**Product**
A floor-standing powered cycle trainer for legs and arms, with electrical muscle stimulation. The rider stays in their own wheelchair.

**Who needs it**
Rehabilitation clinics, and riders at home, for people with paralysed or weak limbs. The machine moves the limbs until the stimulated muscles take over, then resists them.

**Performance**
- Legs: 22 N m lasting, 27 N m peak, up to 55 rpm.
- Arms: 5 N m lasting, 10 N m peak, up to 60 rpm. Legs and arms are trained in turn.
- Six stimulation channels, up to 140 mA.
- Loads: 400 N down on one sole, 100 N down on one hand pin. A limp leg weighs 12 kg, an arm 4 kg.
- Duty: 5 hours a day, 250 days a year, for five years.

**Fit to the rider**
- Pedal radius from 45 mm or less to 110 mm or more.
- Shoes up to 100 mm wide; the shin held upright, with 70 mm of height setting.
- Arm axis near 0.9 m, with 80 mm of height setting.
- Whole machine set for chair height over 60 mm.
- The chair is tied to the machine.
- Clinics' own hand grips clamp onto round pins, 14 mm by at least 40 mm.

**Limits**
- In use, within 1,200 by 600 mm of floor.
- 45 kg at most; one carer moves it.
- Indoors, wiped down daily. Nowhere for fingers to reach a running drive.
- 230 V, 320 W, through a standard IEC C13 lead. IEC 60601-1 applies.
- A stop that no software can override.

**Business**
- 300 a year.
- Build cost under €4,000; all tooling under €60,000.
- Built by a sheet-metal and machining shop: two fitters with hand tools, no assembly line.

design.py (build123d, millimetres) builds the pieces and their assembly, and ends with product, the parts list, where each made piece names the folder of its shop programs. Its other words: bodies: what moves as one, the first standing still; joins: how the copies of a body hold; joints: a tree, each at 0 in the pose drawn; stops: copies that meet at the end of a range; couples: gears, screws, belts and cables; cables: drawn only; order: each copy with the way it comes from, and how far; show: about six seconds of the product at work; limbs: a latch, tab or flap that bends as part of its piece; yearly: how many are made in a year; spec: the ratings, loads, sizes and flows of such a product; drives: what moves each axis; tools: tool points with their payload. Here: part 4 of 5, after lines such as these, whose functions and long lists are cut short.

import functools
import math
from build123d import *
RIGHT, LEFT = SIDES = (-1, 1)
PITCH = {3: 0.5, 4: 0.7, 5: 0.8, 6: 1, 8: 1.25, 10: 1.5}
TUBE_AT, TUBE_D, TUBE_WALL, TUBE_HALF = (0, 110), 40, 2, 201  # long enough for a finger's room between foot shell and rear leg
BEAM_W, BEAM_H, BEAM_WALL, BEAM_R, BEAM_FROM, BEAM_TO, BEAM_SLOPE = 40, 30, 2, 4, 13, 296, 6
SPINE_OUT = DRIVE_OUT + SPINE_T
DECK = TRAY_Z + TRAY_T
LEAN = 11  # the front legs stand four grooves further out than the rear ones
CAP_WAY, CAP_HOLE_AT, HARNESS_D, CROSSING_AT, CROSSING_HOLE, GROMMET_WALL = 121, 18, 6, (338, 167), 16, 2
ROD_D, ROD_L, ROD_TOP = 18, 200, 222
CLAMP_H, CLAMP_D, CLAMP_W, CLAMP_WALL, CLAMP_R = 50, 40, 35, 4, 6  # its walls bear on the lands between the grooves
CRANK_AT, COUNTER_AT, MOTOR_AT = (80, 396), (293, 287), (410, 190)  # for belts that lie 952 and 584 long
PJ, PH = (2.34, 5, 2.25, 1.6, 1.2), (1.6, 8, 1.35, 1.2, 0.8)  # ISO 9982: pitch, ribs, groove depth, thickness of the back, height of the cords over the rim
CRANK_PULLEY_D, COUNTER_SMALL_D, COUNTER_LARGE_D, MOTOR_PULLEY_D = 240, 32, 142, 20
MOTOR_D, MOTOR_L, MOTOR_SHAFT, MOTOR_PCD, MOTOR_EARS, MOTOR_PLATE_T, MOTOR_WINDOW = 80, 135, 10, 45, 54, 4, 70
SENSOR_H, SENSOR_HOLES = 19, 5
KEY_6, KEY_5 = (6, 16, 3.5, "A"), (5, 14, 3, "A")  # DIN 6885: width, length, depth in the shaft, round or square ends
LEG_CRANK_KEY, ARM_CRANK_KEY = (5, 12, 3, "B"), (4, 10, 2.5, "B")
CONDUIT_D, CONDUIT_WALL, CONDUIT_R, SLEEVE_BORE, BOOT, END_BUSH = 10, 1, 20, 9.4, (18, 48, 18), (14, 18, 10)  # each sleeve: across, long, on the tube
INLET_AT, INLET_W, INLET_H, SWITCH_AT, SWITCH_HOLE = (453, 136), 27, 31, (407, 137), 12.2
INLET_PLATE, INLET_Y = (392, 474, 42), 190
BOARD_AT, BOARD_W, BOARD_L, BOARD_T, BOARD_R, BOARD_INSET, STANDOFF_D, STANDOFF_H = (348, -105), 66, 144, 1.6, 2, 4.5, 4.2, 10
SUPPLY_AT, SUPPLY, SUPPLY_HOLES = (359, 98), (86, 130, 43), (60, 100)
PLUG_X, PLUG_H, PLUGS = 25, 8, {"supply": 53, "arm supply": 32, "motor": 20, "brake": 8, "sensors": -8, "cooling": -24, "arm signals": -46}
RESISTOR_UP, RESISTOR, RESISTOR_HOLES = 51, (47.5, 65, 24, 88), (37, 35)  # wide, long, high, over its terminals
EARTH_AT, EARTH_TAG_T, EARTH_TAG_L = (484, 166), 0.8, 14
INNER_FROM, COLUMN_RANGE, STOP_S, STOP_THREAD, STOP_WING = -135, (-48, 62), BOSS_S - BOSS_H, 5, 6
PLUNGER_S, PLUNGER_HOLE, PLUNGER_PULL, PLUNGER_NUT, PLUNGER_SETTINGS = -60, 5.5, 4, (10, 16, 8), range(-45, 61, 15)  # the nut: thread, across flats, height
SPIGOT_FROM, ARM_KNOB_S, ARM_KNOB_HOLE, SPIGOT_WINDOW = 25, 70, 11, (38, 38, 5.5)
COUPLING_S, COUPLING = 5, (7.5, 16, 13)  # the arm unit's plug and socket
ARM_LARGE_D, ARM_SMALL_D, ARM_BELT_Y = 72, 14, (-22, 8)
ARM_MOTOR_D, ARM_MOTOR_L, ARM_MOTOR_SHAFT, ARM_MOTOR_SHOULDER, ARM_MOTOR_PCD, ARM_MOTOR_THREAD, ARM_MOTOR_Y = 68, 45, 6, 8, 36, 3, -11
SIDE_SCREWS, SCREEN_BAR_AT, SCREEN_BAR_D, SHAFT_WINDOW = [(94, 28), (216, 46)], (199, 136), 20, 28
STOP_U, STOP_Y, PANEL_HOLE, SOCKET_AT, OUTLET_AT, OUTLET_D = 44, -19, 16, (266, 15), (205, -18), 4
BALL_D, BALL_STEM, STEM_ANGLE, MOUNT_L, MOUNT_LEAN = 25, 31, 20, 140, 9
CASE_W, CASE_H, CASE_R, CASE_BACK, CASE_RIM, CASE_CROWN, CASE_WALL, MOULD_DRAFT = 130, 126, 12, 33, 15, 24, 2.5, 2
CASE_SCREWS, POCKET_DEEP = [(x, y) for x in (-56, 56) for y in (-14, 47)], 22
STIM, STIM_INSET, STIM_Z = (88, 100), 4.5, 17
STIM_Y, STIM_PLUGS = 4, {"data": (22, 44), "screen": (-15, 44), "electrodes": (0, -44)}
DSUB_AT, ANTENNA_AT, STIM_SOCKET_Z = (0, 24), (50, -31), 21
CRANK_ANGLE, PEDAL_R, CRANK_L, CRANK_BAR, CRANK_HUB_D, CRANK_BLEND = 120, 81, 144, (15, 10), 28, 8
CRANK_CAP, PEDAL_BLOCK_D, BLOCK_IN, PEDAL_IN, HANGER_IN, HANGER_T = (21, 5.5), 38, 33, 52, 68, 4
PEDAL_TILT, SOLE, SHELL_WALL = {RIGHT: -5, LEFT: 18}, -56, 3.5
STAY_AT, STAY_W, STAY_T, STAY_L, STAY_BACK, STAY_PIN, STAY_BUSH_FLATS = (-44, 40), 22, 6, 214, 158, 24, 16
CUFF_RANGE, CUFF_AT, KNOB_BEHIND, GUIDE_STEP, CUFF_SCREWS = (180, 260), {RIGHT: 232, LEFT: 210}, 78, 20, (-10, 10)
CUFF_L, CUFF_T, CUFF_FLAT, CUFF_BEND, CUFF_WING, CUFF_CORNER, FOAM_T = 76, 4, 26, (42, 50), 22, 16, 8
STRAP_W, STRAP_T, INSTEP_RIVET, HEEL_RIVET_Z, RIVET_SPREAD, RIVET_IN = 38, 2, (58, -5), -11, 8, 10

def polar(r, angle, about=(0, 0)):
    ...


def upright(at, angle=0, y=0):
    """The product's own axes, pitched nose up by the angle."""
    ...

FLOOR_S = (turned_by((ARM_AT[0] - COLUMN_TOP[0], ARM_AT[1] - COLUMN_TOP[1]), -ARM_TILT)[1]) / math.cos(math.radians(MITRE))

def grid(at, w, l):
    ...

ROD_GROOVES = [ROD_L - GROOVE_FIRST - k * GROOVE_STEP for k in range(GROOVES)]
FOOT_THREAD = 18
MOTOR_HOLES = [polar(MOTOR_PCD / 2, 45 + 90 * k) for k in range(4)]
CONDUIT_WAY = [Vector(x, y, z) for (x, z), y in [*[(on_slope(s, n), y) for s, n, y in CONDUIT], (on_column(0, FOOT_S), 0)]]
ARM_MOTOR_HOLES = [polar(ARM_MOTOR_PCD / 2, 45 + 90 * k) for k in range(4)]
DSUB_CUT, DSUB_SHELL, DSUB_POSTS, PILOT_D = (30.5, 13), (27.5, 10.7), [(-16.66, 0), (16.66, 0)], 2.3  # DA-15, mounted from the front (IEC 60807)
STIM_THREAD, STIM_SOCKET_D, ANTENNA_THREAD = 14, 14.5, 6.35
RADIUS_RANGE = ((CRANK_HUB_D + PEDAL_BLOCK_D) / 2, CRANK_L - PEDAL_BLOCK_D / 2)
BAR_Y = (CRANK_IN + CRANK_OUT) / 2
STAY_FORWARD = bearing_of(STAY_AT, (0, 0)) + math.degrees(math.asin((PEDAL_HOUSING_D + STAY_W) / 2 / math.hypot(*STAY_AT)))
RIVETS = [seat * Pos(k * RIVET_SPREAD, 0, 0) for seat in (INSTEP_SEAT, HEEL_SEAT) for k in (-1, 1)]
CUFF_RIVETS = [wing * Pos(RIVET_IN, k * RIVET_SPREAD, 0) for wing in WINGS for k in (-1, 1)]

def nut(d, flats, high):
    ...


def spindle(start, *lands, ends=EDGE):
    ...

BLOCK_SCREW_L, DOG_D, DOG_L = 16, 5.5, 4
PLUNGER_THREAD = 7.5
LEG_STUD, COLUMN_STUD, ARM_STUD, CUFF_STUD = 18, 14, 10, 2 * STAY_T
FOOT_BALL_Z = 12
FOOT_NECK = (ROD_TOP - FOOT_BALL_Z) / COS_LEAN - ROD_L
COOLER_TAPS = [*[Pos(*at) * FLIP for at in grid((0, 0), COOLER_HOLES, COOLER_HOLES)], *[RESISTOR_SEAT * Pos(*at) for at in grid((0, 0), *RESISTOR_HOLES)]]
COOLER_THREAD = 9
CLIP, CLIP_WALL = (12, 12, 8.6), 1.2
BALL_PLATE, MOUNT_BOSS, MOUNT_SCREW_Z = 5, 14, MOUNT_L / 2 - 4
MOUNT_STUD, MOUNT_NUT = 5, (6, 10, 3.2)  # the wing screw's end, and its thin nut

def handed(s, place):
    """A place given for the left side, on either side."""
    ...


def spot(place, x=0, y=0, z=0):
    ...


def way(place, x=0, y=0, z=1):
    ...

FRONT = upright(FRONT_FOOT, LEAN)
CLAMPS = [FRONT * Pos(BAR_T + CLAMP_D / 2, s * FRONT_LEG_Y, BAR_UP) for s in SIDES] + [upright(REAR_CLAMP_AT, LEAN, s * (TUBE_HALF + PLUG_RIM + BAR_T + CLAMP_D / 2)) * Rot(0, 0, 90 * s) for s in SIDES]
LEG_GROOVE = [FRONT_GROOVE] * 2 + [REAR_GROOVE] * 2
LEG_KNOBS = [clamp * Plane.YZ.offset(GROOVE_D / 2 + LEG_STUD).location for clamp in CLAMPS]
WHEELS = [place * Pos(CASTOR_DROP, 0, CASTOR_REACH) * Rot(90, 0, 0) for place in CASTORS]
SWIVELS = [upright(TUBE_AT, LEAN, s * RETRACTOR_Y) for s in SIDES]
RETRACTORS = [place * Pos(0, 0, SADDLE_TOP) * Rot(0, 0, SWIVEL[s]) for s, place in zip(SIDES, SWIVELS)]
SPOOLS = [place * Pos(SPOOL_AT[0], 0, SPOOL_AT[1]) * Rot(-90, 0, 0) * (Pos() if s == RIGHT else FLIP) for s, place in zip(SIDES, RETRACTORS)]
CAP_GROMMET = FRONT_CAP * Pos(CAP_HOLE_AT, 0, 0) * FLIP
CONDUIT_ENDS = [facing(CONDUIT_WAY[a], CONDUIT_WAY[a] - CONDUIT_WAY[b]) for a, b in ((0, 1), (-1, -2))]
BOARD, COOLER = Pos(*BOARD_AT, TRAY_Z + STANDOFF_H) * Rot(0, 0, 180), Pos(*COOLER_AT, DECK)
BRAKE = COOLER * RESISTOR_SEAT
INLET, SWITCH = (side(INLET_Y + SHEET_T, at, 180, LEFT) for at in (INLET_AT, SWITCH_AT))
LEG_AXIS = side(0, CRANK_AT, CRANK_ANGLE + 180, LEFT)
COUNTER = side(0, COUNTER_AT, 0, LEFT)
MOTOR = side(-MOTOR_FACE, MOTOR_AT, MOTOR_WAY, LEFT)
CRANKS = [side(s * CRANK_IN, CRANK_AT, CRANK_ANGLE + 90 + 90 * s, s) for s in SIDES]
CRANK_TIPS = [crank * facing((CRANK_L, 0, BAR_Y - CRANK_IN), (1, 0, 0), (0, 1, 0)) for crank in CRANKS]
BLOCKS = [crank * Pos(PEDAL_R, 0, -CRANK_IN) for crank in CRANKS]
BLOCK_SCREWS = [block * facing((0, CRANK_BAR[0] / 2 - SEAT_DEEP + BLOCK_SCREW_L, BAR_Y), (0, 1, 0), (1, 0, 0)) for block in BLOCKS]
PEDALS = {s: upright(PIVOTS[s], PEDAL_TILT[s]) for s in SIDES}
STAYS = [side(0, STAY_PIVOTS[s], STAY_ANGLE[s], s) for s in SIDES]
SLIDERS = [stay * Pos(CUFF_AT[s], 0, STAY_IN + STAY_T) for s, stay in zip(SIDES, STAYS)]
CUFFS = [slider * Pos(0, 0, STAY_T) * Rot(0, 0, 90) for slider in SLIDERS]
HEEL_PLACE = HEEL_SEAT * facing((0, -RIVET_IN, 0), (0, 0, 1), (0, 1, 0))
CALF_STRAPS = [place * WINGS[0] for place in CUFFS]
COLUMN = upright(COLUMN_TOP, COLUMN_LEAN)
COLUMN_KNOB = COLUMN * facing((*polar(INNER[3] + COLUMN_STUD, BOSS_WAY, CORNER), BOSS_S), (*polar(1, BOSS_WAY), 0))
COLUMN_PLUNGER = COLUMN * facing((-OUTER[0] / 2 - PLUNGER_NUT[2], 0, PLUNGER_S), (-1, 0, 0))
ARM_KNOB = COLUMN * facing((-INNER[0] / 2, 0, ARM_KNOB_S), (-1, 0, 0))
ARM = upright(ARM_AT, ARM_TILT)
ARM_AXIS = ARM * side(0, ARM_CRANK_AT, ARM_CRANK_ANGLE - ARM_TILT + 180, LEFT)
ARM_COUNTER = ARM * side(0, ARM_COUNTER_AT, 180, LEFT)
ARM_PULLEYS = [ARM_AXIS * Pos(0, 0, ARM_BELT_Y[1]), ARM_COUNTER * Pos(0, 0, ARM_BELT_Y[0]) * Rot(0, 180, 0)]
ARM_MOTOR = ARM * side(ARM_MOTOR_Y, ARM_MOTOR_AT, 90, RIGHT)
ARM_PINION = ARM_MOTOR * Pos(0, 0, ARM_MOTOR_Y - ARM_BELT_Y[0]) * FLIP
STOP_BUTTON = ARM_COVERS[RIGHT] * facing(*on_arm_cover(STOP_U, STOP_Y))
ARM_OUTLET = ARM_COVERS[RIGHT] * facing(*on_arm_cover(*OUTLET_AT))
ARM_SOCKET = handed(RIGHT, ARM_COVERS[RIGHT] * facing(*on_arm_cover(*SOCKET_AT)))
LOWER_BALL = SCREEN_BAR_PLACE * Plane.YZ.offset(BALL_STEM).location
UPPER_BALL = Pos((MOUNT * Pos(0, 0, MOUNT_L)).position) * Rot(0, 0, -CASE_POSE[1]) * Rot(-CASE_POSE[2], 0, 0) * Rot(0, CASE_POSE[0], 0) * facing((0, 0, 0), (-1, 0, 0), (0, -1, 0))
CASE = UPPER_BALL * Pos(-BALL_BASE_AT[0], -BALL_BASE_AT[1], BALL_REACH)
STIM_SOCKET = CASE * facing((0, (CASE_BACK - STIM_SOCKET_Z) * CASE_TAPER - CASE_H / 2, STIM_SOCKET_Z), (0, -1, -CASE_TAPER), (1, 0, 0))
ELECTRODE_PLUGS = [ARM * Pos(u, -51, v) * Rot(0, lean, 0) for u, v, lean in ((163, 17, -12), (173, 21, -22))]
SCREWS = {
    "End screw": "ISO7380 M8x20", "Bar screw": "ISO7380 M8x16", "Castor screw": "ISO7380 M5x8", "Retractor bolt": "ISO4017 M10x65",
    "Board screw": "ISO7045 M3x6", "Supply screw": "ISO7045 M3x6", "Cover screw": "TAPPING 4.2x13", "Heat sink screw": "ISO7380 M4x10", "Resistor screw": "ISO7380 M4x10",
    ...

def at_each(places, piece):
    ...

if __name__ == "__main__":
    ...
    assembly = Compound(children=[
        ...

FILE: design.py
        CASE * Pos(*ANTENNA_AT, CASE_WALL) * nut(ANTENNA_THREAD, 8, 2),  # Antenna nut-1
        STIM_SOCKET * spindle(-12, (STIM_THREAD, 0), (17, 18), (14, 31)),  # Stimulation connector-1
        STIM_SOCKET * Pos(0, 0, -CASE_WALL - 3) * nut(STIM_THREAD, 17, 3),  # Connector nut-1
        *at_each(ELECTRODE_PLUGS, spindle(-30, (8, -9), (8.5, 0), ends=1)),  # Electrode plug
    ])


# The product

def some(name, *numbers):
    return [f"{name}-{k}" for k in numbers]


def each(name, count):
    return some(name, *range(1, count + 1))


def share(k, per, *names):
    """The copies of the k-th of several like groups, each with that many."""
    return [copy for name in names for copy in some(name, *range((k - 1) * per + 1, k * per + 1))]


def made(material, finish, *names, **more):
    return {name: {"folder": name.lower().replace(" ", "_"), "material": material, "finish": finish, **more} for name in names}


def unit(bought, finish, material, grams, **more):
    return {"bought": bought, "finish": finish, "material": material, "grams": grams, **more}


def thread(male, d, a, b, pitch=None):
    return {"male": male, "d": d, "pitch": pitch or PITCH[d], "from": list(a), "to": list(b)}


def stud(d, z0, z1):
    return [thread(True, d, (0, 0, z0), (0, 0, z1))]


def holes_of(d, spots, z0, z1):
    return [thread(False, d, (*at, z0), (*at, z1)) for at in spots]


STEEL, STRONG, FREE, C45, CRMO = "mild steel S235", "structural steel S355", "free-cutting steel 11SMnPb30", "steel C45", "alloy steel 42CrMo4"  # the last as quenched and tempered bar
ALUMINIUM = "aluminium 6061-T6"
CREAM, CREAM_ABS, ZINC, BLACK, BEIGE = "#e4ddcc paint", "#e9e3d3 plastic", "zinc steel", "#1b1b1d plastic", "#e2dfcd plastic"
RETRACTOR_UNIT, CASTOR, MOUNT_UNIT = "self-locking wheelchair strap retractor, 48 mm webbing and J hook", "fixed castor 56 mm", "double ball mount, 25 mm balls, long arm"
LEG_MOTOR = "permanent-magnet DC motor 24 V 150 W 0.55 N m 2600 rpm, with suppression and encoder of 500 lines"
ARM_MOTOR_UNIT = "flat brushless DC motor 24 V 70 W 0.25 N m, 0.5 at peak, 2700 rpm, with built-in four-quadrant drive, encoder, enable input and RS-485"
COOLING_UNIT = "finned heat sink 60 x 60 x 75 with fan 24 V 2 W, 0.4 K/W"
PLUNGER_UNIT = "short spring-loaded indexing plunger M10x1, 5 mm pin"
FOOT_STUD, SMA_PITCH = upright((0, FOOT_BALL_Z), LEAN), 0.706

pieces = {
    **made(STEEL, CREAM, "Beam", "Rear tube", "Axle pad", "Spine plate", "Bulkhead", "Front plate", "Front cap", "Tray", "Inlet plate",
           "Hub plate", "Outer column", "Knob boss", "Stop boss", "Nut plate", "Spigot", "Arm floor", "Arm plate", "Arm side plate"),
    **made(STRONG, CREAM, "Drive plate"),
    **made(STEEL, ZINC, "Front bar", "End plate", "Leg clamp", "Motor plate", "Inner column", "Motor bracket", "Tip washer"),
    **made(STRONG, ZINC, "Right hanger", "Left hanger", "Calf stay", "Cuff slider"),
    **made(FREE, "nickel", "Leg", "Pedal housing", "Stay bush", "Grip pin", "Motor pulley", "Arm motor pulley", "Counter axle", "Swivel bush"),
    **made(CRMO, "nickel", "Leg crank", "Pedal block"),
    **made(CRMO, "blackened steel", "Leg shaft"),
    **made(C45, "blackened steel", "Arm shaft", "Arm countershaft"),
    **made(ALUMINIUM, "aluminium", "Crank pulley", "Counter pulley", "Arm pulley"),
    **made(ALUMINIUM, CREAM, "Bearing flange"),
    **made(ALUMINIUM, "#1b1b1d paint", "Tube plug", "Left tube plug", "Arm spacer", "Arm crank", "Screen bar"),
    **made("acetal (POM)", BLACK, "Saddle"),
    **made("ABS", CREAM_ABS, "Right panel", "Left panel", "Panel clip", "Cover block", "Inner cover block", "Nose", "Right arm cover", "Left arm cover"),
    **made("ABS V0", CREAM_ABS, "Right motor cover", "Left motor cover"),
    **made("ABS", "#1c3fa8 plastic", "Front strip", "Rear strip"),
    **made("ABS", BLACK, "Cuff"),
    **made("PP", BLACK, "Right foot shell", "Left foot shell"),
    **made("PC-ABS V0", BEIGE, "Case back", "Case front"),
    **made("foam", "black foam", "Cuff pad"),
    **made("fabric", "black fabric", "Instep strap", "Right heel strap", "Left heel strap", "Right calf strap", "Left calf strap", "Hook tape"),
    **made("FR4", "green", "Drive board", "Stimulator board"),
    **made(STEEL, CREAM, "Harness conduit"),
    **made("PC V0", BLACK, "Insulating sheet"),
    **{name: {"bought": size, "finish": ZINC} for name, size in SCREWS.items()},
    "Crank screw, thread lock": {"bought": SCREWS["Crank screw, thread lock"], "finish": "blackened steel"},
    "Arm crank screw, thread lock": {"bought": SCREWS["Arm crank screw, thread lock"], "finish": "blackened steel"},
    "Grip screw, thread lock": unit("ISO 7380-2 flanged button head screw M6x12", ZINC, "steel", 4.5, threads=stud(6, 0, -12)),
    "Hub screw": unit("ISO 7380-2 flanged button head screw M6x16 with locking patch", ZINC, "steel", 5.3, threads=stud(6, 0, -16)),
    "Hub pin": unit("self-clinching flush-head pilot pin 6x12", CREAM, "steel", 2.8),
    "Block screw": unit("DIN 561 hexagon set screw M8x16 with dog point and locking patch", ZINC, "steel", 9, threads=stud(8, 0, DOG_L - BLOCK_SCREW_L)),
    "End pin": unit("ISO 8740 grooved pin 5x16", "steel", "steel", 2.5), **{name: unit("ISO 8740 grooved pin 6x10", "steel", "steel", 2.2) for name in ("Stay pin", "Guide pin")},
    "Retractor nut": {"bought": "ISO7040 M10"}, "Mount nut": {"bought": "ISO4032 M4"}, "Standoff": {"bought": f"STANDOFF M3x{STANDOFF_H}"},
    **{name: {"bought": size} for size, *names in (("CLINCH M6", "Hub nut"), ("CLINCH M4", "Bracket nut"), ("ISO4035 M8", "Clamp nut", "Spigot nut"), ("ISO7089 M4", "Side washer"),
                                                   ("ISO7089 M6", "Motor plate washer"), ("ISO7089 M8", "Bar washer", "Column washer"),
                                                   ("ISO7089 M10", "Retractor washer"), ("STUD M4x10", "Earth stud"), ("ISO4032 M4", "Earth nut")) for name in names},
    "Strap rivet": {"bought": f"RIVET 4x{SHELL_WALL + STRAP_T}"}, "Cuff rivet": {"bought": f"RIVET 4x{CUFF_T + STRAP_T}"}, "Index magnet": {"bought": "MAGNET 6x3"},
    **{f"{name} bearing {part}": {"bought": f"BEARING {size}"} for name, size in (("Crank", 6203), ("Floating", 6901)) for part in ("inner", "outer")},
    **{f"Counter bearing {part}": unit("ball bearing 6901-2RS C3 12x24x6", "steel", "steel", grams) for part, grams in (("inner", 4), ("outer", 7))},
    **{f"Arm bearing {part}": unit("flanged ball bearing F6901-2RS 12x24x6", "steel", "steel", grams) for part, grams in (("inner", 4), ("outer", 8))},
    **{f"Pedal bearing {part}": unit("double-row angular contact ball bearing 3003-2RS 17x35x14", "steel", "steel", grams) for part, grams in (("inner", 27), ("outer", 33))},
    **{name: unit("wide washer 6.4x20x1.6", "blackened steel", "steel", 4) for name in ("Crank washer", "Pedal washer")},
    "Arm crank washer": unit("ISO 7093 wide washer 5.3x15x1.2, black", "blackened steel", "steel", 1.5),
    "Screen bar washer": unit("wide washer 6.4x16x1.6", ZINC, "steel", 2), "Wall washer": unit("ISO 7093 wide washer 4.3x12x1", ZINC, "steel", 0.8),
    "Crank cap": unit("push-in dust cap for a crank's 22 mm puller thread", BLACK, "LDPE", 0.7), "Arm crank cap": unit("push-in cap for an 18 mm hole", BLACK, "LDPE", 0.5),
    "Leg collar": unit("flanged plastic guide bush 18.5x22x8", "#8a8c90 plastic", "PA6", 2),
    **{name: unit(f"DIN 6885 {key[3]} parallel key {key[0]}x{key[0]}x{key[1]}", "steel", "steel", grams)
       for name, key, grams in (("Crank pulley key", KEY_6, 4), ("Leg crank key", LEG_CRANK_KEY, 3), ("Arm pulley key", KEY_5, 2.5), ("Arm crank key", ARM_CRANK_KEY, 1.2))},
    "Foot": unit("swivel levelling foot 45 mm, M10", "black rubber", "PA6", 45, threads=[thread(True, 10, spot(FOOT_STUD, z=FOOT_NECK), spot(FOOT_STUD, z=FOOT_NECK + FOOT_THREAD - 2))]),
    "Leg knob": unit("lobed knob 36 mm, steel stud M8x18 with dog point", BLACK, "steel", 26, threads=stud(8, 0, 3 - LEG_STUD)),
    "Column knob": unit("lobed knob 48 mm, steel stud M8x14", BLACK, "steel", 36, threads=stud(8, 0, -COLUMN_STUD)),
    "Plunger nut": unit("weld nut M10x1, 8 mm high", CREAM, "steel", 9, threads=[thread(False, PLUNGER_NUT[0], (0, 0, 0), (0, 0, PLUNGER_NUT[2]), 1)]),
    "Plunger sleeve": unit(PLUNGER_UNIT, ZINC, "steel", 9, threads=[thread(True, PLUNGER_NUT[0], (0, 0, 0), (0, 0, -PLUNGER_THREAD), 1)]),
    "Plunger pin": unit(PLUNGER_UNIT, BLACK, "steel", 6),
    "Arm unit knob": unit("lobed knob 48 mm with long hub, steel stud M8x10", BLACK, "steel", 50, threads=stud(8, 0, -ARM_STUD)),
    "Cuff knob": unit("flat knurled thumb screw 36 mm with 12 mm collar, M6x12", ZINC, "steel", 36, threads=stud(6, 0, -CUFF_STUD)),
    "Castor fork": unit(CASTOR, ZINC, "steel", 110), "Castor wheel": unit(CASTOR, "grey rubber", "PA6", 40),
    "Retractor": unit(RETRACTOR_UNIT, "aluminium", "steel", 800), "Retractor spool": unit(RETRACTOR_UNIT, "chrome", "steel", 380),
    "Retractor release": unit(RETRACTOR_UNIT, "#d2371e plastic", "PA6", 5), "Retractor strap": unit(RETRACTOR_UNIT, "#6c6e7a fabric", "fabric", 40),
    "Retractor hook": unit(RETRACTOR_UNIT, "black paint", "steel", 110),
    "Power supply": unit("medical power supply 100-240 V to 24 V 320 W", "aluminium", "aluminium", 650, threads=holes_of(3, grid((0, 0), *SUPPLY_HOLES), 0, 5)),
    "Brake resistor": unit("aluminium-housed brake resistor 6.8 ohm 100 W with thermal switch 100 C", "#c9a53c paint", "aluminium", 125),
    "Heat sink": unit(COOLING_UNIT, "aluminium", "aluminium", 380, threads=[thread(False, 4, spot(place), spot(place, z=-COOLER_THREAD)) for place in COOLER_TAPS]),
    "Fan": unit(COOLING_UNIT, BLACK, "PA6", 60),
    "Cable clip": unit("self-adhesive cable clip 12 x 12", BLACK, "PA6", 1),
    "Column socket": unit("keyed latching cable socket, 9 poles, 8 A", BLACK, "PA6", 4), "Arm unit plug": unit("keyed latching cable plug, 9 poles, 8 A", BLACK, "PA6", 4),
    "Earth tag": unit("toothed ring terminal M4 for the protective earth", "brass", "brass", 0.5),
    "Mains inlet": unit("fused mains inlet IEC 60320 C14, snap-in, 2 x T5 A", BLACK, "PA6", 25),
    "Mains plug": unit("mains lead with IEC 60320 C13 plug", "#7f8fa6 plastic", "PVC", 30),
    "Harness boot": unit("ribbed strain relief boot, 10 mm tube to 6 mm cable", "black rubber", "rubber", 7), "Conduit bush": unit("cable grip end sleeve, 10 mm tube to 6 mm cable", "black rubber", "rubber", 1.5),
    "Harness grommet": unit("strain relief grommet 6 x 10 x 2", "black rubber", "rubber", 0.8), "Spine grommet": unit("cable grommet 16 x 20 x 4", "black rubber", "rubber", 2),
    "Outlet grommet": unit("strain relief grommet 4 x 8 x 2", "black rubber", "rubber", 0.6),
    "Electrode plug": unit("touch-proof plug, 6 poles, for three pairs of electrodes", BLACK, "PA6", 3),
    "Mains switch": unit("snap-in two-pole mains switch 250 V 6 A", BLACK, "PA6", 6),
    "Index sensor": unit("Hall index sensor 5 V", BLACK, "PA6", 6, threads=holes_of(3, [(k * SENSOR_HOLES, 0) for k in (-1, 1)], 0, 7)),
    "Leg motor stator": unit(LEG_MOTOR, "black paint", "steel", 2000, threads=holes_of(5, MOTOR_HOLES, 0, -9)),
    "Leg motor rotor": unit(LEG_MOTOR, "steel", "steel", 900),
    "Leg encoder": unit(LEG_MOTOR, BLACK, "PA6", 30),
    "Arm motor stator": unit(ARM_MOTOR_UNIT, "black paint", "steel", 400, threads=holes_of(ARM_MOTOR_THREAD, ARM_MOTOR_HOLES, 0, -9)),
    "Arm motor rotor": unit(ARM_MOTOR_UNIT, "steel", "steel", 190),
    "Crank belt": unit("elastic ribbed belt 5 PJ 914", "black rubber", "rubber", 42), "Motor belt": unit("ribbed belt 5 PJ 584", "black rubber", "rubber", 25),
    "Arm crank belt": unit("elastic ribbed belt 8 PH 290", "black rubber", "rubber", 9), "Arm motor belt": unit("elastic ribbed belt 8 PH 295", "black rubber", "rubber", 9),
    "Stop button": unit("latching stop button 16 mm, two break contacts 24 V 1 A", BLACK, "PA6", 20, threads=[thread(True, PANEL_HOLE, (0, 0, 0), (0, 0, -12), 1)]),
    "Panel nut": unit("panel nut M16x1", BLACK, "PA6", 1, threads=[thread(False, PANEL_HOLE, (0, 0, 0), (0, 0, 3), 1)]),
    "Service socket": unit("service socket M16x1, 4 poles, with a break contact", BLACK, "PA6", 5, threads=[thread(True, PANEL_HOLE, (0, 0, 0), (0, 0, -8), 1)]),
    "Lower ball": unit(MOUNT_UNIT, "black rubber", "aluminium", 30, threads=stud(8, SCREEN_BAR_D / 2 - BALL_STEM, -BALL_STEM - 6)),

    "Mount arm": unit(MOUNT_UNIT, "black paint", "aluminium", 188, threads=[thread(True, 6, (0, -MOUNT_BOSS, MOUNT_SCREW_Z), (0, -MOUNT_BOSS - MOUNT_STUD, MOUNT_SCREW_Z))]),
    "Mount arm nut": unit(MOUNT_UNIT, ZINC, "steel", 1.5, threads=holes_of(6, [(0, 0)], 0, MOUNT_NUT[2])), "Upper ball": unit(MOUNT_UNIT, "black rubber", "aluminium", 45),
    "Touchscreen computer": unit("touchscreen panel computer 4.3 inch, 5 V 3 W", "#10161c plastic", "glass", 130),
    "Data socket": unit("D-sub socket DA-15 with jack posts", ZINC, "PA6", 9, threads=holes_of(3, DSUB_POSTS, 0, 5)),
    "Data plug": unit("D-sub plug DA-15 with metal hood and jack screws", "#a39a62 paint", "zinc", 40),
    "Antenna": unit("radio antenna 2.4 GHz with elbow and RP-SMA bulkhead", BLACK, "PA6", 10, threads=[thread(True, ANTENNA_THREAD, (0, 0, 0), (0, 0, -8), SMA_PITCH)]),
    "Antenna nut": unit("SMA panel nut 1/4-36", "brass", "brass", 0.4, threads=[thread(False, ANTENNA_THREAD, (0, 0, 0), (0, 0, 2), SMA_PITCH)]),
    "Stimulation connector": unit("touch-proof socket M14x1 with plug, 12 poles", "#8a8c90 plastic", "PA6", 25, threads=[thread(True, STIM_THREAD, (0, 0, 0), (0, 0, -12), 1)]),
    "Connector nut": unit("panel nut M14x1", BLACK, "PA6", 1, threads=[thread(False, STIM_THREAD, (0, 0, 0), (0, 0, 3), 1)]),
}

HAND = {RIGHT: "right", LEFT: "left"}
LEG_NAMES = ["front right leg", "front left leg", "rear right leg", "rear left leg"]
Y = [0, 1, 0]


def pedal_bodies(k, s):
    hand, Hand = HAND[s], HAND[s].title()
    return {
        f"{hand} pedal block": share(k, 1, "Pedal block", "Pedal bearing inner", "Pedal washer", "Pedal screw, thread lock"),
        f"{hand} block screw": share(k, 1, "Block screw"),
        f"{hand} pedal": [f"{Hand} {name}-1" for name in ("hanger", "foot shell", "heel strap")]
        + share(k, 1, "Pedal housing", "Pedal bearing outer", "Instep strap", "Stay pin", "Stay bush", "Stay bolt, thread lock", "Wall washer", "Wall screw, thread lock")
        + share(k, 3, "Housing screw, thread lock") + share(k, 4, "Sole screw, thread lock", "Strap rivet"),
        f"{hand} calf stay": share(k, 1, "Calf stay"),
        f"{hand} cuff": share(k, 1, "Cuff slider", "Guide pin", "Cuff knob", "Cuff", "Cuff pad", "Hook tape") + share(k, 2, "Cuff screw") + share(k, 4, "Cuff rivet") + [f"{Hand} calf strap-1"],
    }


bodies = {
    "base": ["Beam-1"],
    **{name: share(k, 1, "Leg", "Foot") for k, name in enumerate(LEG_NAMES, 1)},
    **{f"{name} knob": share(k, 1, "Leg knob") for k, name in enumerate(LEG_NAMES, 1)},
    **{f"{HAND[s]} wheel": share(k, 1, "Castor wheel") for k, s in enumerate(SIDES, 1)},
    **{f"{HAND[s]} retractor": share(k, 1, "Retractor", "Retractor release", "Retractor strap", "Retractor hook") for k, s in enumerate(SIDES, 1)},
    **{f"{HAND[s]} spool": share(k, 1, "Retractor spool") for k, s in enumerate(SIDES, 1)},
    "leg crank": share(1, 1, "Leg shaft", "Crank pulley", "Crank pulley key", "Crank pulley set screw, thread lock", "Index magnet")
    + share(1, 2, "Leg crank key", "Crank bearing inner", "Leg crank", "Crank washer", "Crank screw, thread lock", "Crank cap", "Tip washer", "Tip screw, thread lock"),
    "counter pulley": ["Counter pulley-1", *each("Counter bearing outer", 2)],
    "leg rotor": share(1, 1, "Leg motor rotor", "Motor pulley", "Pulley set screw, thread lock"),
    **pedal_bodies(1, RIGHT), **pedal_bodies(2, LEFT),
    "column plunger": ["Plunger pin-1"],
    "arm unit": share(1, 1, "Inner column", "Arm unit knob", "Spigot", "Spigot nut", "Arm floor", "Motor bracket", "Arm motor stator", "Column socket", "Arm unit plug", "Arm crank belt", "Arm motor belt", "Right arm cover",
                      "Left arm cover", "Stop button", "Service socket", "Outlet grommet", "Screen bar", "Lower ball")
    + share(1, 2, "Arm plate", "Panel nut", "Bracket nut", "Bracket screw, thread lock", "Arm side plate", "Screen bar washer", "Screen bar screw", "Electrode plug", "Arm bearing outer", "Floating bearing outer")
    + share(1, 4, "Arm motor screw, thread lock", "Side washer", "Side screw") + ["Index sensor-2", *some("Sensor screw", 3, 4)],
    "arm crank": ["Arm shaft-1", "Arm pulley-1", "Arm pulley key-1", "Pulley set screw, thread lock-2", "Index magnet-2", "Arm bearing inner-1", "Floating bearing inner-1"]
    + share(1, 2, "Arm spacer", "Arm crank key", "Arm crank", "Arm crank washer", "Arm crank screw, thread lock", "Arm crank cap", "Grip pin", "Grip screw, thread lock"),
    "arm countershaft": ["Arm countershaft-1", "Arm pulley-2", "Arm pulley key-2", "Pulley set screw, thread lock-3", "Arm bearing inner-2", "Floating bearing inner-2"],
    "arm rotor": share(1, 1, "Arm motor rotor", "Arm motor pulley", "Arm pinion set screw, thread lock"),
    "mount arm": ["Mount arm-1", "Mount arm nut-1"],
    "controller": share(1, 1, "Upper ball", "Case back", "Case front", "Stimulator board", "Touchscreen computer", "Insulating sheet", "Data socket", "Data plug", "Antenna", "Antenna nut", "Stimulation connector", "Connector nut")
    + share(1, 2, "Mount screw", "Mount nut", "Socket screw") + share(1, 4, "Stimulator screw", "Case screw"),
}


def joined(how, one, *others):
    return [[one, other, how] for other in others]


joins = [
    *joined("weld", "Beam-1", "Rear tube-1", *each("Drive plate", 2)),
    *[join for k in (1, 2) for join in joined("weld", f"Drive plate-{k}", f"Axle pad-{k}", f"Spine plate-{k}", "Bulkhead-1", "Front plate-1", "Front cap-1")],
    *joined("weld", "Tray-1", *each("Spine plate", 2), "Inlet plate-1"),
    *joined("weld", "Harness conduit-1", "Drive plate-1", "Front cap-1"),  # TIG stitches, before the harness is in
    *joined("press", "Harness conduit-1", "Harness boot-1", "Conduit bush-1"), *[[f"Hub plate-{k}", f"Hub pin-{k}", "press"] for k in (1, 2)],
    *joined("weld", "Front bar-1", *each("Leg clamp", 2)), ["End plate-1", "Leg clamp-3", "weld"], ["End plate-2", "Leg clamp-4", "weld"],
    *[[f"Leg clamp-{k}", f"Clamp nut-{k}", "weld"] for k in range(1, 5)], *[[f"Leg clamp-{k}", f"Leg collar-{k}", "press"] for k in range(1, 5)],
    ["Tube plug-1", "End pin-1", "press"], ["Left tube plug-1", "End pin-2", "press"],
    *joined("press", "Tray-1", *each("Standoff", 4), "Earth stud-1"),
    *[join for k in (1, 2) for join in joined("press", f"Drive plate-{k}", *share(k, 4, "Hub nut"))],
    *joined("snap", "Inlet plate-1", "Mains inlet-1", "Mains switch-1"),
    ["Mains inlet-1", "Mains plug-1", "press"],  # plugged in, and held by its contacts
    *joined("glue", "Drive plate-1", *each("Cable clip", 2)),
    ["Crank pulley-1", "Index magnet-1", "glue"], ["Arm pulley-1", "Index magnet-2", "glue"],
    ["Bearing flange-1", "Crank bearing outer-1", "glue"], *joined("press", "Leg shaft-1", *each("Crank bearing inner", 2), *each("Leg crank", 2)),
    *joined("press", "Counter pulley-1", *each("Counter bearing outer", 2)),
    *joined("glue", "Right panel-1", "Front strip-1", "Rear strip-1"), ["Outer column-1", "Nose-1", "glue"],
    *joined("weld", "Outer column-1", "Knob boss-1", "Stop boss-1", "Plunger nut-1", *each("Nut plate", 2)), *joined("weld", "Arm floor-1", "Spigot-1", *each("Arm plate", 2)),  # the spigot from above; the arm plates from inside, clear of the covers
    ["Spigot-1", "Spigot nut-1", "weld"], *joined("press", "Motor bracket-1", *each("Bracket nut", 2)),
    *joined("glue", "Arm plate-1", *each("Arm bearing outer", 2)),
    *joined("press", "Arm shaft-1", "Arm bearing inner-1", "Floating bearing inner-1"), *joined("press", "Arm countershaft-1", "Arm bearing inner-2", "Floating bearing inner-2"),
    ["Column socket-1", "Arm unit plug-1", "press"],  # held by its contacts and its own latch
    ["Data socket-1", "Data plug-1", "press"],  # held by its contacts and its own two jack screws
    *joined("glue", "Touchscreen computer-1", "Case front-1", "Insulating sheet-1"),
]
for k, s in enumerate(SIDES, 1):
    Hand = HAND[s].title()
    joins += [*joined("glue", f"{Hand} motor cover-1", *share(k, 2, "Cover block", "Inner cover block")),
              *joined("glue", f"{Hand} panel-1", *share(k, 3, "Panel clip")), *joined("snap", f"Drive plate-{k}", *share(k, 3, "Panel clip")),
              [f"Leg crank-{k}", f"Crank cap-{k}", "press"], [f"Arm crank-{k}", f"Arm crank cap-{k}", "press"],
              [f"Pedal housing-{k}", f"Pedal bearing outer-{k}", "press"], [f"Pedal block-{k}", f"Pedal bearing inner-{k}", "press"],
              [f"{Hand} hanger-1", f"Stay pin-{k}", "press"], [f"Cuff slider-{k}", f"Guide pin-{k}", "press"], [f"Cuff-{k}", f"Cuff pad-{k}", "glue"],
              *[[copy, strap, "stake"] for copy, strap in zip(share(k, 4, "Strap rivet", "Cuff rivet"),
                                                             [strap for strap in (f"Instep strap-{k}", f"{Hand} heel strap-1", f"{Hand} calf strap-1", f"Hook tape-{k}") for _ in SIDES])]]


def joint(name, kind, on, place, axis, **more):
    return {"name": name, "type": kind, "on": on, "moves": name, "at": spot(place), "axis": axis, **more}


def belt_ratio(belt, large, small):
    """A ribbed belt runs on its cords, above the pulleys' rims."""
    return (large + 2 * belt[4]) / (small + 2 * belt[4])


LEG_RATIO = belt_ratio(PJ, CRANK_PULLEY_D, COUNTER_SMALL_D) * belt_ratio(PJ, COUNTER_LARGE_D, MOTOR_PULLEY_D)
ARM_RATIO = belt_ratio(PH, ARM_LARGE_D, ARM_SMALL_D) ** 2
BELT_LOSS, KNOB_FREE, SEAT_FREE, KNOB_OFF, LEG_CLEAR = 0.9, 2 * 360, 3 * 360, 9 * 360, 26
STAY_SWING = STAY_BACK - STAY_FORWARD
HEEL_FOLD, CALF_FOLD, STAY_RAISED, ARM_RAISED = 262, 132, -135, 60
STRAP_CLEAR = {"arm unit": ARM_RAISED, "arm crank": 250}  # so the right calf strap's loose end doesn't brush the arm crank
SWIVEL_RANGE = {RIGHT: [-5.5, 147.5], LEFT: [-12.5, 67.5]}  # with the hooks hanging; the right one is lifted over the rear tube by hand, and its retractor then turns on to the wheelchair

joints = [
    joint("leg crank", "hinge", "base", LEG_AXIS, Y),
    joint("counter pulley", "hinge", "base", COUNTER, Y),
    joint("leg rotor", "hinge", "base", MOTOR, Y),
    joint("column plunger", "slide", "base", COLUMN_PLUNGER, way(COLUMN_PLUNGER), range=[0, PLUNGER_PULL], holds_by=["Plunger sleeve-1", "Plunger pin-1"]),
    # The plunger carries the arm unit, and the knob takes up the play
    joint("arm unit", "slide", "base", COLUMN, way(COLUMN), range=list(COLUMN_RANGE), after={"column plunger": PLUNGER_PULL}, holds_by=["Column knob-1", "Inner column-1"]),
    joint("arm crank", "hinge", "arm unit", ARM_AXIS, Y),
    joint("arm countershaft", "hinge", "arm unit", ARM_COUNTER, Y),
    joint("arm rotor", "hinge", "arm unit", ARM_MOTOR, Y),
    # The stems lean far in the sockets' slots and little across them; covers, plug and antenna end the turns.
    joint("mount arm", "ball", "arm unit", LOWER_BALL, way(LOWER_BALL), range={"tilt": [-10, 10], "lean": [-90, 45], "turn": [-150, 145]}, holds_by=["Lower ball-1", "Mount arm-1"]),
    joint("controller", "ball", "mount arm", UPPER_BALL, way(UPPER_BALL), range={"tilt": [-10, 10], "lean": [-90, 25], "turn": [-75, 135]}, holds_by=["Upper ball-1", "Mount arm-1"]),
]
stops = [{"joint": "arm unit", "at": end, "between": [copy, "Inner column-1"]} for end, copy in zip(COLUMN_RANGE, ("Nut plate-1", "Column stop screw, thread lock-1"))]
stops += [{"joint": "column plunger", "at": end, "between": ["Plunger sleeve-1", "Plunger pin-1"]} for end in (0, PLUNGER_PULL)]
stops += [{"joint": "right retractor", "at": SWIVEL_RANGE[RIGHT][0], "between": ["Retractor-1", "Leg collar-3"]},
          {"joint": "right retractor", "at": SWIVEL_RANGE[RIGHT][1], "between": ["Retractor hook-1", "Rear tube-1"]},
          {"joint": "left retractor", "at": SWIVEL_RANGE[LEFT][0], "between": ["Retractor spool-2", "Leg-4"]},
          {"joint": "left retractor", "at": SWIVEL_RANGE[LEFT][1], "between": ["Retractor hook-2", "Rear tube-1"]}]
for k, name in enumerate(LEG_NAMES, 1):
    below = ROD_GROOVES[LEG_GROOVE[k - 1]] - CLAMP_H / 2
    joints += [joint(f"{name} knob", "screw", "base", LEG_KNOBS[k - 1], way(LEG_KNOBS[k - 1]), pitch=PITCH[8], range=[0, KNOB_OFF], comes_out=True),
               joint(name, "slide", "base", CLAMPS[k - 1], way(CLAMPS[k - 1]), range=[below - ROD_L - LEG_CLEAR, below], after={f"{name} knob": KNOB_FREE}, comes_out=True,
                     holds_by=[f"Leg knob-{k}", f"Leg-{k}"])]
for k, s in enumerate(SIDES, 1):
    hand = HAND[s]
    swing, lift = ([-STAY_SWING, 0], {"right calf stay": -30}) if s == RIGHT else ([0, STAY_SWING], {})
    joints += [
        joint(f"{hand} wheel", "hinge", "base", WHEELS[k - 1], Y),
        joint(f"{hand} retractor", "hinge", "base", RETRACTORS[k - 1], way(RETRACTORS[k - 1]), range=SWIVEL_RANGE[s], holds_by="hand",  # it swings into the line of its strap
              **({"after": {"right heel strap": HEEL_FOLD}} if s == RIGHT else {})),
        joint(f"{hand} spool", "hinge", f"{hand} retractor", SPOOLS[k - 1], way(SPOOLS[k - 1]), holds_by=[f"Retractor-{k}", f"Retractor spool-{k}"]),  # it also pays the strap out to the wheelchair
        joint(f"{hand} pedal block", "slide", "leg crank", BLOCKS[k - 1] * Pos(0, 0, BAR_Y), way(BLOCKS[k - 1], 1, 0, 0), range=[r - PEDAL_R for r in RADIUS_RANGE],
              after={f"{hand} block screw": SEAT_FREE, **lift}, holds_by=[f"Pedal block-{k}", f"Leg crank-{k}"]),  # the screw enters a seat and presses the bar against the block
        joint(f"{hand} block screw", "screw", f"{hand} pedal block", BLOCK_SCREWS[k - 1], way(BLOCK_SCREWS[k - 1]), pitch=PITCH[8], range=[0, KNOB_OFF], comes_out=True),
        joint(f"{hand} pedal", "hinge", f"{hand} pedal block", BLOCKS[k - 1] * Pos(0, 0, HANGER_IN), Y, holds_by="hand"),
        # The stay swings free between its stops, and it is the rider's shin that holds it
        joint(f"{hand} calf stay", "hinge", f"{hand} pedal", STAYS[k - 1] * Pos(0, 0, HANGER_IN), Y, range=swing, holds_by="hand", **({"after": STRAP_CLEAR} if s == RIGHT else {})),
        joint(f"{hand} cuff", "slide", f"{hand} calf stay", SLIDERS[k - 1], way(SLIDERS[k - 1], 1, 0, 0), range=[r - CUFF_AT[s] for r in CUFF_RANGE], holds_by=[f"Cuff knob-{k}", f"Calf stay-{k}"],
              **({"after": lift} if lift else {})),
    ]
    stops += [{"joint": f"{hand} calf stay", "at": swing[0], "between": [f"Calf stay-{k}", f"Stay pin-{k}"]},
              {"joint": f"{hand} calf stay", "at": swing[1], "between": [f"Calf stay-{k}", f"Pedal housing-{k}"]},
              {"joint": f"{hand} cuff", "at": CUFF_RANGE[0] - CUFF_AT[s], "between": [f"Cuff knob-{k}", f"Calf stay-{k}"]},
              {"joint": f"{hand} cuff", "at": CUFF_RANGE[1] - CUFF_AT[s], "between": [f"Guide pin-{k}", f"Calf stay-{k}"]},
              {"joint": f"{hand} pedal block", "at": RADIUS_RANGE[0] - PEDAL_R, "between": [f"Pedal block-{k}", f"Leg crank-{k}"]},
              {"joint": f"{hand} pedal block", "at": RADIUS_RANGE[1] - PEDAL_R, "between": [f"Pedal block-{k}", f"Tip washer-{k}"]}]


HEEL_ROOT, CALF_ROOT = 20, (60, -120, 54)  # where the straps' loose ends begin
limbs = [
    {"name": "right heel strap", "of": "Right heel strap-1", "box": [[HEEL_ROOT, -STRAP_W, -60], [400, STRAP_W, 20]], "range": [0, HEEL_FOLD],
     "at": spot(PEDALS[RIGHT] * handed(RIGHT, HEEL_PLACE), 0, 0, STRAP_T), "axis": Y},
    {"name": "right calf strap", "of": "Right calf strap-1", "box": [[0, -400, 0], [200, CALF_ROOT[1] - 8, 150]], "range": [0, CALF_FOLD], "after": {"right calf stay": -90},
     "at": spot(CALF_STRAPS[0], *CALF_ROOT), "axis": Y},
]


def put(copies, source=None, travel=30, **more):
    step = {"put": [copies] if isinstance(copies, str) else copies, **more}
    return {**step, "from": list(source), "travel": travel} if source else step


def group(name, *steps):
    return {"group": name, "steps": [one for step in steps for one in (step if isinstance(step, list) else [step])]}


def both(per, *names, travel=30):
    """Copies that go on from the right and from the left."""
    return [put(share(k, per, name), (0, s, 0), travel) for name in names for k, s in enumerate(SIDES, 1)]


TOP, BELOW, AHEAD, ARM_UP, ARM_DOWN = (0, 0, 1), (0, 0, -1), way(FRONT, 1, 0, 0), way(ARM), way(ARM, z=-1)
FROM_RIGHT, FROM_LEFT, REARWARD, FORWARD, CASE_FRONT, CASE_REAR = (0, -1, 0), (0, 1, 0), (-1, 0, 0), (1, 0, 0), way(CASE), way(CASE, z=-1)


def pedal_steps(k, s):
    hand, Hand, out, inward, up = HAND[s], HAND[s].title(), (0, s, 0), (0, -s, 0), way(PEDALS[s])
    one = lambda name: f"{name}-{k}"
    return [
        group(f"{hand} cuff", put(one("Cuff slider")), put(one("Guide pin"), out), put(one("Cuff"), out), put(share(k, 2, "Cuff screw"), out),
              put(one("Hook tape"), inward), put(f"{Hand} calf strap-1", in_place="tied"),  # limp webbing, laid on and riveted
              [put(copy, way(CUFFS[k - 1] * place), 10) for copy, place in zip(share(k, 4, "Cuff rivet"), CUFF_RIVETS)], put(one("Cuff pad"), out)),
        group(f"{hand} pedal", put(one("Pedal housing")), put(share(k, 1, "Pedal bearing inner", "Pedal bearing outer"), out), put(one("Pedal block"), inward),
              put(one("Pedal washer"), out), put(one("Pedal screw, thread lock"), out), put(f"{Hand} hanger-1", out), put(share(k, 3, "Housing screw, thread lock"), out), put(one("Stay pin"), inward),
              put(one("Calf stay"), inward), put(one("Stay bush"), inward), put(one("Stay bolt, thread lock"), out), put(f"@{hand} cuff", out), put(one("Cuff knob"), inward),
              put(one("Wall washer"), out), put(f"{Hand} foot shell-1", out, 160), put(share(k, 4, "Sole screw, thread lock"), up), put(one("Wall screw, thread lock"), out),
              put(one("Instep strap"), in_place="tied"), put(f"{Hand} heel strap-1", in_place="tied"),  # limp webbing, laid on and riveted
              [put(copy, way(PEDALS[s] * handed(s, place)), 10) for copy, place in zip(share(k, 4, "Strap rivet"), RIVETS)]),
        put(f"@{hand} pedal", path=[way(CRANKS[k - 1], CRANK_L - PEDAL_R + 22, 0, 0), [0, 40 * s, 0], [0, 130 * s, 170]]), put(one("Block screw"), way(BLOCK_SCREWS[k - 1]), 17),
        put(one("Tip washer"), way(CRANK_TIPS[k - 1]), 10), put(one("Tip screw, thread lock"), way(CRANK_TIPS[k - 1]), 12),
    ]


def retractor_steps(k, s):
    hand, plug, up = HAND[s], "Tube plug-1" if s == RIGHT else "Left tube plug-1", way(SWIVELS[k - 1])
    return [
        put(plug, (0, s, 0), 65), put(f"End pin-{k}", (0, s, 0)),
        group(f"{hand} rear clamp", put(f"End plate-{k}"), put(f"Leg clamp-{k + 2}", (0, s, 0)), put(f"Clamp nut-{k + 2}", AHEAD)), put(f"@{hand} rear clamp", (0, s, 0)), put(f"End screw-{k}", (0, s, 0)),
        put(f"Saddle-{k}", up), put(f"Swivel bush-{k}", up), put(share(k, 1, "Retractor", "Retractor spool", "Retractor release", "Retractor strap", "Retractor hook"), up, 200),
        put(f"Retractor washer-{k}", up), put(f"Retractor bolt-{k}", up, 75), put(f"Retractor nut-{k}", way(SWIVELS[k - 1], z=-1)),
    ]


def leg_steps(k):
    return [put(f"Leg collar-{k}", way(CLAMPS[k - 1]), 10), group(LEG_NAMES[k - 1], put(f"Leg-{k}"), put(f"Foot-{k}", way(CLAMPS[k - 1], z=-1))),
            put(f"@{LEG_NAMES[k - 1]}", way(CLAMPS[k - 1], z=-1), 170), put(f"Leg knob-{k}", way(LEG_KNOBS[k - 1]))]


order = [
    # Base weldment
    group("right drive plate", put("Drive plate-1"), put(share(1, 4, "Hub nut"), FROM_LEFT), put("Axle pad-1", FROM_LEFT)),
    group("left drive plate", put("Drive plate-2"), put(share(2, 4, "Hub nut"), FROM_RIGHT), put("Axle pad-2", FROM_RIGHT)),
    put("Beam-1"), put("Rear tube-1", way(upright(TUBE_AT, BEAM_SLOPE), -1, 0, 0)), put("@right drive plate", FROM_RIGHT),
    put("Harness conduit-1", FROM_LEFT, 50), put("Front cap-1", way(CONDUIT_ENDS[0]), 70), put(["Bulkhead-1", "Front plate-1"], FROM_LEFT, 50), put("@left drive plate", FROM_LEFT),
    *both(1, "Spine plate"), put("Tray-1", BELOW), put("Inlet plate-1", TOP), put([*each("Standoff", 4), "Earth stud-1"], BELOW),
    # Leg drive
    group("counter pulley", put("Counter pulley-1"), put(["Counter bearing outer-1", "Counter bearing inner-1"], FROM_RIGHT), put("Counter axle-1", FROM_LEFT, 35),
          put(["Counter bearing outer-2", "Counter bearing inner-2"], FROM_LEFT)),
    put("@counter pulley", REARWARD, 400),
    put(["Index sensor-1", *each("Cable clip", 2)], FROM_LEFT, 15), put(some("Sensor screw", 1, 2), FROM_RIGHT),
    group("crank pulley", put("Crank pulley-1"), put("Index magnet-1", FROM_RIGHT)), put("@crank pulley", REARWARD, 240),
    put("Crank belt-1", in_place="wound"), put("Motor belt-1", in_place="wound"),  # endless, and laid round their pulleys before shaft and axle screws go in
    *both(1, "Axle screw, thread lock"),
    group("leg shaft", put("Leg shaft-1"), put("Crank pulley key-1", way(LEG_AXIS, 0, 1, 0)), put(share(2, 1, "Crank bearing outer", "Crank bearing inner"), FROM_LEFT, 40)), put("@leg shaft", FROM_LEFT, 80),
    put("Crank pulley set screw, thread lock-1", way(LEG_AXIS, 1, 0, 0), 12),
    put(share(1, 1, "Crank bearing outer", "Crank bearing inner"), FROM_RIGHT, 40), *both(1, "Bearing flange", travel=45),
    put("Drive board-1", TOP), put(each("Board screw", 4), TOP, 8),
    group("leg motor", put(["Leg motor stator-1", "Leg motor rotor-1", "Leg encoder-1"]), put("Motor plate-1", FROM_LEFT, 35), put(each("Motor screw, thread lock", 4), FROM_LEFT),
          put("Motor pulley-1", FROM_LEFT), put("Pulley set screw, thread lock-1", way(MOTOR, 1, 0, 0))),
    put("@leg motor", FROM_RIGHT, 35), put(each("Motor plate washer", 2), FROM_RIGHT), put(each("Motor plate screw, thread lock", 2), FROM_RIGHT),
    # Electrics; the harness is threaded down the conduit and in by the front cap before its contacts go into the drive board's plugs, and its coil is left hanging out at the top
    put("Harness boot-1", way(CONDUIT_ENDS[0])), put("Conduit bush-1", way(CONDUIT_ENDS[1])), put("Harness grommet-1", way(CAP_GROMMET)), *both(1, "Spine grommet"), put("Earth tag-1", TOP), put("Earth nut-1", TOP),
    put(["Mains inlet-1", "Mains switch-1"], FROM_LEFT), put("Power supply-1", TOP, 50), put(each("Supply screw", 4), BELOW),
    group("cooler", put(["Heat sink-1", "Fan-1"]), put("Brake resistor-1", FROM_LEFT), put(each("Resistor screw", 4), FROM_LEFT)), put("@cooler", TOP), put(each("Heat sink screw", 4), BELOW),
    # Housing and column
    group("right panel", put("Right panel-1"), put(["Front strip-1", "Rear strip-1", *share(1, 3, "Panel clip")], FROM_LEFT)),
    group("left panel", put("Left panel-1"), put(share(2, 3, "Panel clip"), FROM_RIGHT)),
    put("@right panel", FROM_RIGHT, 70), put("@left panel", FROM_LEFT, 45),
    *[step for k, s in enumerate(SIDES, 1) for step in (group(f"{HAND[s]} hub plate", put(f"Hub plate-{k}"), put(f"Hub pin-{k}", (0, s, 0))), put(f"@{HAND[s]} hub plate", (0, s, 0)))], *both(4, "Hub screw"),
    group("column", put("Outer column-1"), put("Knob boss-1", way(COLUMN_KNOB)), put("Stop boss-1", way(COLUMN_KNOB)), put(each("Nut plate", 2), way(COLUMN, z=-1), 80), put("Plunger nut-1", way(COLUMN_PLUNGER))),
    put("@column", way(COLUMN), 70), *both(1, "Nut plate screw"), *both(2, "Column washer", "Column bolt"), put("Nose-1", (-0.8, 0, 0.6), 60),
    *[step for k, s in enumerate(SIDES, 1) for step in (
        group(f"{HAND[s]} motor cover", put(f"{HAND[s].title()} motor cover-1"), put(share(k, 2, "Cover block", "Inner cover block"), BELOW)), put(f"@{HAND[s]} motor cover", path=[[0, 3 * s, 0], [0, 40 * s, 200]]))],
    put(each("Cover screw", 8), BELOW), put("Mains plug-1", FROM_LEFT),
    # Legs and retractors
    group("front bar", put("Front bar-1"), put(each("Leg clamp", 2), AHEAD), put(each("Clamp nut", 2), FROM_LEFT),
          *[put(share(k, 1, "Castor fork", "Castor wheel"), AHEAD) for k in (1, 2)], put(each("Castor screw", 4), AHEAD)),
    put("@front bar", AHEAD), put(each("Bar washer", 2), AHEAD), put(each("Bar screw", 2), AHEAD),
    *retractor_steps(1, RIGHT), *retractor_steps(2, LEFT), *[step for k in range(1, 5) for step in leg_steps(k)],
    # Cranks and pedals
    put(each("Leg crank key", 2), way(LEG_AXIS, 0, 1, 0), 10), *both(1, "Leg crank", "Crank washer", "Crank screw, thread lock", "Crank cap"), *pedal_steps(1, RIGHT), *pedal_steps(2, LEFT),
    # Arm unit
    put("Inner column-1", way(COLUMN), 140), put("Column stop screw, thread lock-1", way(COLUMN, 1, 0, 0), 20), put("Column knob-1", way(COLUMN_KNOB)),
    put(["Plunger sleeve-1", "Plunger pin-1"], way(COLUMN_PLUNGER), 20),
    group("arm motor", put("Motor bracket-1"), put(each("Bracket nut", 2), ARM_UP, 5), put(["Arm motor stator-1", "Arm motor rotor-1"], FROM_LEFT), put(each("Arm motor screw, thread lock", 4), FROM_RIGHT),
          put("Arm motor pulley-1", FROM_RIGHT), put("Arm pinion set screw, thread lock-1", way(ARM_PINION, 1, 0, 0))),
    group("arm crank pulley", put("Arm pulley-1"), put("Index magnet-2", FROM_LEFT)),
    group("arm shaft", put("Arm shaft-1"), put("Arm pulley key-1", way(ARM_AXIS, 0, 1, 0))),
    group("arm countershaft", put("Arm countershaft-1"), put("Arm pulley key-2", way(ARM_COUNTER, 0, 1, 0))),
    *[group(f"{HAND[s]} arm crank", put(f"Arm crank-{k}"), put(f"Grip pin-{k}", (0, s, 0)), put(f"Grip screw, thread lock-{k}", (0, -s, 0))) for k, s in enumerate(SIDES, 1)],
    group("right arm cover", put("Right arm cover-1"), put("Stop button-1", way(STOP_BUTTON)), put("Panel nut-1", way(STOP_BUTTON, z=-1), 22), put("Outlet grommet-1", way(ARM_OUTLET))),
    group("left arm cover", put("Left arm cover-1"), put("Service socket-1", way(ARM_SOCKET)), put("Panel nut-2", way(ARM_SOCKET, z=-1), 8)),
    group("arm unit", put("Arm floor-1"), put("Spigot-1", ARM_DOWN), put("Spigot nut-1", way(COLUMN, z=-1), 60), put(each("Arm plate", 2), ARM_UP), put("Index sensor-2", FROM_RIGHT), put(some("Sensor screw", 3, 4), FROM_LEFT),
          put("@arm motor", ARM_UP, 80), put(each("Bracket screw, thread lock", 2), ARM_DOWN, 8), put("@arm crank pulley", ARM_UP, 80), put("Arm pulley-2", ARM_UP, 80),
          put("Arm crank belt-1", in_place="wound"), put("Arm motor belt-1", in_place="wound"),  # endless: they lie slack until the shafts are in, and are then rolled on
          put("@arm shaft", FROM_LEFT, 115), put("@arm countershaft", FROM_LEFT, 90),
          [put(share(k, 1, f"{name} bearing inner", f"{name} bearing outer"), source, 36) for name, source in (("Arm", FROM_RIGHT), ("Floating", FROM_LEFT)) for k in (1, 2)],
          [put(f"Pulley set screw, thread lock-{k}", way(place, 1, 0, 0), 8) for k, place in enumerate(ARM_PULLEYS, 2)],
          put("@right arm cover", FROM_RIGHT, 75), put("@left arm cover", FROM_LEFT, 75), both(1, "Arm side plate"), both(2, "Side washer", "Side screw"),
          put("Screen bar-1", ARM_UP), both(1, "Screen bar washer", "Screen bar screw", "Arm spacer"), put(each("Arm crank key", 2), way(ARM_AXIS, 0, 1, 0), 8),
          put("@right arm crank", FROM_RIGHT), put("@left arm crank", FROM_LEFT), both(1, "Arm crank washer", "Arm crank screw, thread lock", "Arm crank cap")),
    # The arm unit's leads are threaded through grommet and spigot before their contacts go into the plug; the coil lets the socket come up to the column's mouth
    put("Column socket-1", way(COLUMN), 170), put("Arm unit plug-1", way(COLUMN), 170), put("@arm unit", way(COLUMN), 90), put("Arm unit knob-1", way(ARM_KNOB), 12),
    # Controller
    put(["Lower ball-1", "Mount arm-1", "Mount arm nut-1", "Upper ball-1"], way(LOWER_BALL), 20),
    put("Case back-1", CASE_FRONT), put(each("Mount screw", 2), CASE_REAR, 13), put(each("Mount nut", 2), CASE_FRONT),
    put(["Data socket-1", "Antenna-1"], CASE_REAR, 12), put(each("Socket screw", 2), CASE_FRONT), put("Antenna nut-1", CASE_FRONT),
    put("Stimulation connector-1", way(STIM_SOCKET), 15), put("Connector nut-1", way(STIM_SOCKET, z=-1), 12),
    put("Stimulator board-1", CASE_FRONT), put(each("Stimulator screw", 4), CASE_FRONT),
    group("case front", put("Case front-1"), put("Touchscreen computer-1", CASE_REAR), put("Insulating sheet-1", CASE_REAR)), put("@case front", CASE_FRONT), *[put(f"Case screw-{k}", path=[way(CASE, z=-16), way(CASE, x, 0, 0)]) for k, (x, _) in enumerate(CASE_SCREWS, 1)],
    put("Data plug-1", CASE_REAR, 10),
    put(each("Electrode plug", 2), BELOW),
]


def lead(d, finish, *runs):
    """A cable through runs of (body, frame, points); a point's fourth value is its heading, which otherwise follows from its neighbours."""
    marks = [(body, Vector(spot(place, *p[:3])), Vector(way(place, *p[3])) if len(p) > 3 else None) for body, place, points in runs for p in points]
    through = []
    for k, (body, at, heading) in enumerate(marks):
        heading = heading or sum(((b[1] - a[1]).normalized() for a, b in zip(marks[max(k - 1, 0):k + 1], marks[max(k, 1):k + 2])), Vector())
        through.append([body, [round(v, 2) for v in at], [round(v, 3) for v in heading.normalized()]])
    return {"d": d, "finish": finish, "through": through}


def on_base(*points):
    return "base", Pos(), points


def in_arm(*points):
    return "arm unit", ARM, points


def in_case(*points):
    return "controller", CASE, points


def plug(name, heading=TOP):
    return (*spot(BOARD, PLUG_X, PLUGS[name], BOARD_T + PLUG_H), heading)


def stim_plug(name, heading=TOP):
    return STIM_PLUGS[name][0], STIM_PLUGS[name][1] + STIM_Y, STIM_Z + BOARD_T + 6, heading


def in_clip(place):
    return (*spot(place, 0, 0, CLIP[2] / 2), way(place, 1, 0, 0))


def in_conduit():
    """The ends of the conduit's straights, from boot to bush."""
    straights = Wire(FilletPolyline(*CONDUIT_WAY, radius=CONDUIT_R).edges()).order_edges().filter_by(GeomType.LINE)
    boot, bush = ((*spot(end, z=length - over), way(end, z=out)) for end, (_, length, over), out in zip(CONDUIT_ENDS, (BOOT, END_BUSH), (-1, 1)))
    return [boot, *[(*(edge @ k), tuple(edge % k)) for edge in straights for k in (0, 1)][1:-1], bush]


def crossing(name, s):
    """Where that lead lies in a spine plate's grommet, on its way to the left."""
    return CROSSING_AT[0] + CROSSING_LEADS[name][0], s * SPINE_OUT, CROSSING_AT[1] + CROSSING_LEADS[name][1], FROM_LEFT


def across(name):
    return [crossing(name, s) for s in SIDES]


def from_plug(y):
    """Up from the arm unit's plug, through the spigot."""
    return "arm unit", COLUMN, [(0, y, COUPLING_S + COUPLING[2], TOP), (3, y, ARM_KNOB_S, TOP), (2, y, FLOOR_S - 10, TOP)]


BLACK_LEAD, GREY_LEAD = "black rubber", "#cfccc2 plastic"
SUPPLY_END, SUPPLY_TOP = SUPPLY_AT[1] + SUPPLY[1] / 2, DECK + SUPPLY[2]
EARTH_END = (EARTH_AT[0] - EARTH_TAG_L + 2, EARTH_AT[1], DECK + EARTH_TAG_T + 1, FORWARD)
CROSSING_LEADS = {"arm": (4, 2.5), "supply": (-2.5, 4.5), "index": (-5.5, -1.5), "brake": (-4, -5.5), "brake return": (-1.5, -6.5), "thermal switch": (1, -6.5), "fan": (3.5, -5.5)}
BRAKE_ENDS = [spot(BRAKE, 0, k * RESISTOR[3] / 2, RESISTOR[2] / 2) for k in (-1, 1)]
SPLITTER = (142, -51, 72)
COIL_R, COIL_FROM, COIL_PITCH = 10.5, -180, 57
COIL = [(*polar(COIL_R, 90 * k), COIL_FROM + COIL_PITCH * k / 4) for k in range(11)]

# Mains, 100 to 240 V, 3.6 A: lead, fused inlet, two-pole switch, power supply. The earth goes to its own stud on the tray, and from there to the supply's case.
# 24 V, 13.3 A, from the power supply to the drive board. The most that it is asked for is 11.2 A: leg motor 10, controller and stimulator 0.6, fan, relay and board 0.6.
# Always on: 5 V, 0.1 A, for the board's processor, the leg encoder and the leg index sensor; the fan, 0.1 A; the controller's feed, 0.3 A.
# Behind the stop relay and its soft start: the leg motor's bridge (8 A), the brake resistor and its chopper (100 W) and the arm motor (4 A).
# The processor limits the leg motor to 9.6 A, 27 N m; at 10.4 A a trip with its own amplifier latches the bridge off, until the stop is pressed and released.
# Legs and arms are trained in turn. The arm motor has its own drive, which also reads the arm index sensor.
# The stop has two channels, and no processor can hold either. The loop, 24 V and 0.35 A, runs through the brake resistor's thermal switch, the service socket and the button's first contact;
# it feeds the relay's coil and the stimulator's pulse supply (0.3 A), and it gates bridge and chopper, so a rider who pedals on keeps nothing alive and heats nothing.
# The second contact feeds the enable line from the loop; that line lets the bridge, the arm motor's drive and the stimulator's output stage run.
# One cable of nine cores runs through the conduit and up the column, coiled there for its travel, to the arm unit's plug: switched 24 V and the feed with their returns, RS-485, the loop out and back, and the enable line.
# The controller's cable carries the feed, the loop, RS-485 and the enable line; the stimulator board makes 5 V for the touchscreen, and isolated 190 V for pulses of up to 140 mA.
# In the arm unit and on the tray the leads are laced together with ties, which are left out
cables = [
    lead(7, GREY_LEAD, ("base", INLET, [(0, 4, 48, TOP)]),
         on_base((480, 280, 132), (540, 268, 130), (590, 150, 160), (562, 20, 190), (446, -105, 268), (385, -175, 272), (317, -215, 240), (232, -253, 205), (152, -267, 168), (76, -285, 129),
                 (5, -288, 118), (-50, -270, 121.5), (-125, -263, 88), (-234, -230, 42), (-320, -152, 12), (-400, -110, 3.5), (-502, -75, 3.5), (-687, -52, 3.5))),

    lead(3, BLACK_LEAD, on_base((INLET_AT[0] - 5, INLET_Y - 22, INLET_AT[1], FROM_RIGHT), (430, 157, 139), (SWITCH_AT[0] + 3, INLET_Y - 16, SWITCH_AT[1], FROM_LEFT))),
    lead(3, BLACK_LEAD, on_base((SWITCH_AT[0] - 3, INLET_Y - 16, SWITCH_AT[1], FROM_RIGHT), (392, 169, 137), (378, SUPPLY_END, 137, FROM_RIGHT))),
    lead(2, "green and yellow plastic", on_base((INLET_AT[0] + 5, INLET_Y - 22, INLET_AT[1] - 6, FROM_RIGHT), (INLET_AT[0] + 3, 159, DECK + 7), EARTH_END)),
    lead(2, "green and yellow plastic", on_base((390, SUPPLY_END, DECK + 6, FROM_LEFT), (404, 170, DECK + 5), (432, 164, DECK + 3), (452, 163, DECK + 3), EARTH_END)),
    lead(5, BLACK_LEAD, on_base(plug("supply"), (329, -140, 162), (334, -80, 172), *across("supply"), (338, 52, 176), (342, 72, SUPPLY_TOP, BELOW))),
    lead(4, BLACK_LEAD, on_base(plug("motor"), (334, -130, 166), (350, -144, 186), (MOTOR_AT[0] - MOTOR_D / 2, -148, MOTOR_AT[1], FORWARD))),
    lead(2, BLACK_LEAD, on_base(plug("brake"), (327, -98, 155), (332, -60, 161), *across("brake"), (346, 56, 166), (366, 90, 168), (*BRAKE_ENDS[0], FORWARD))),
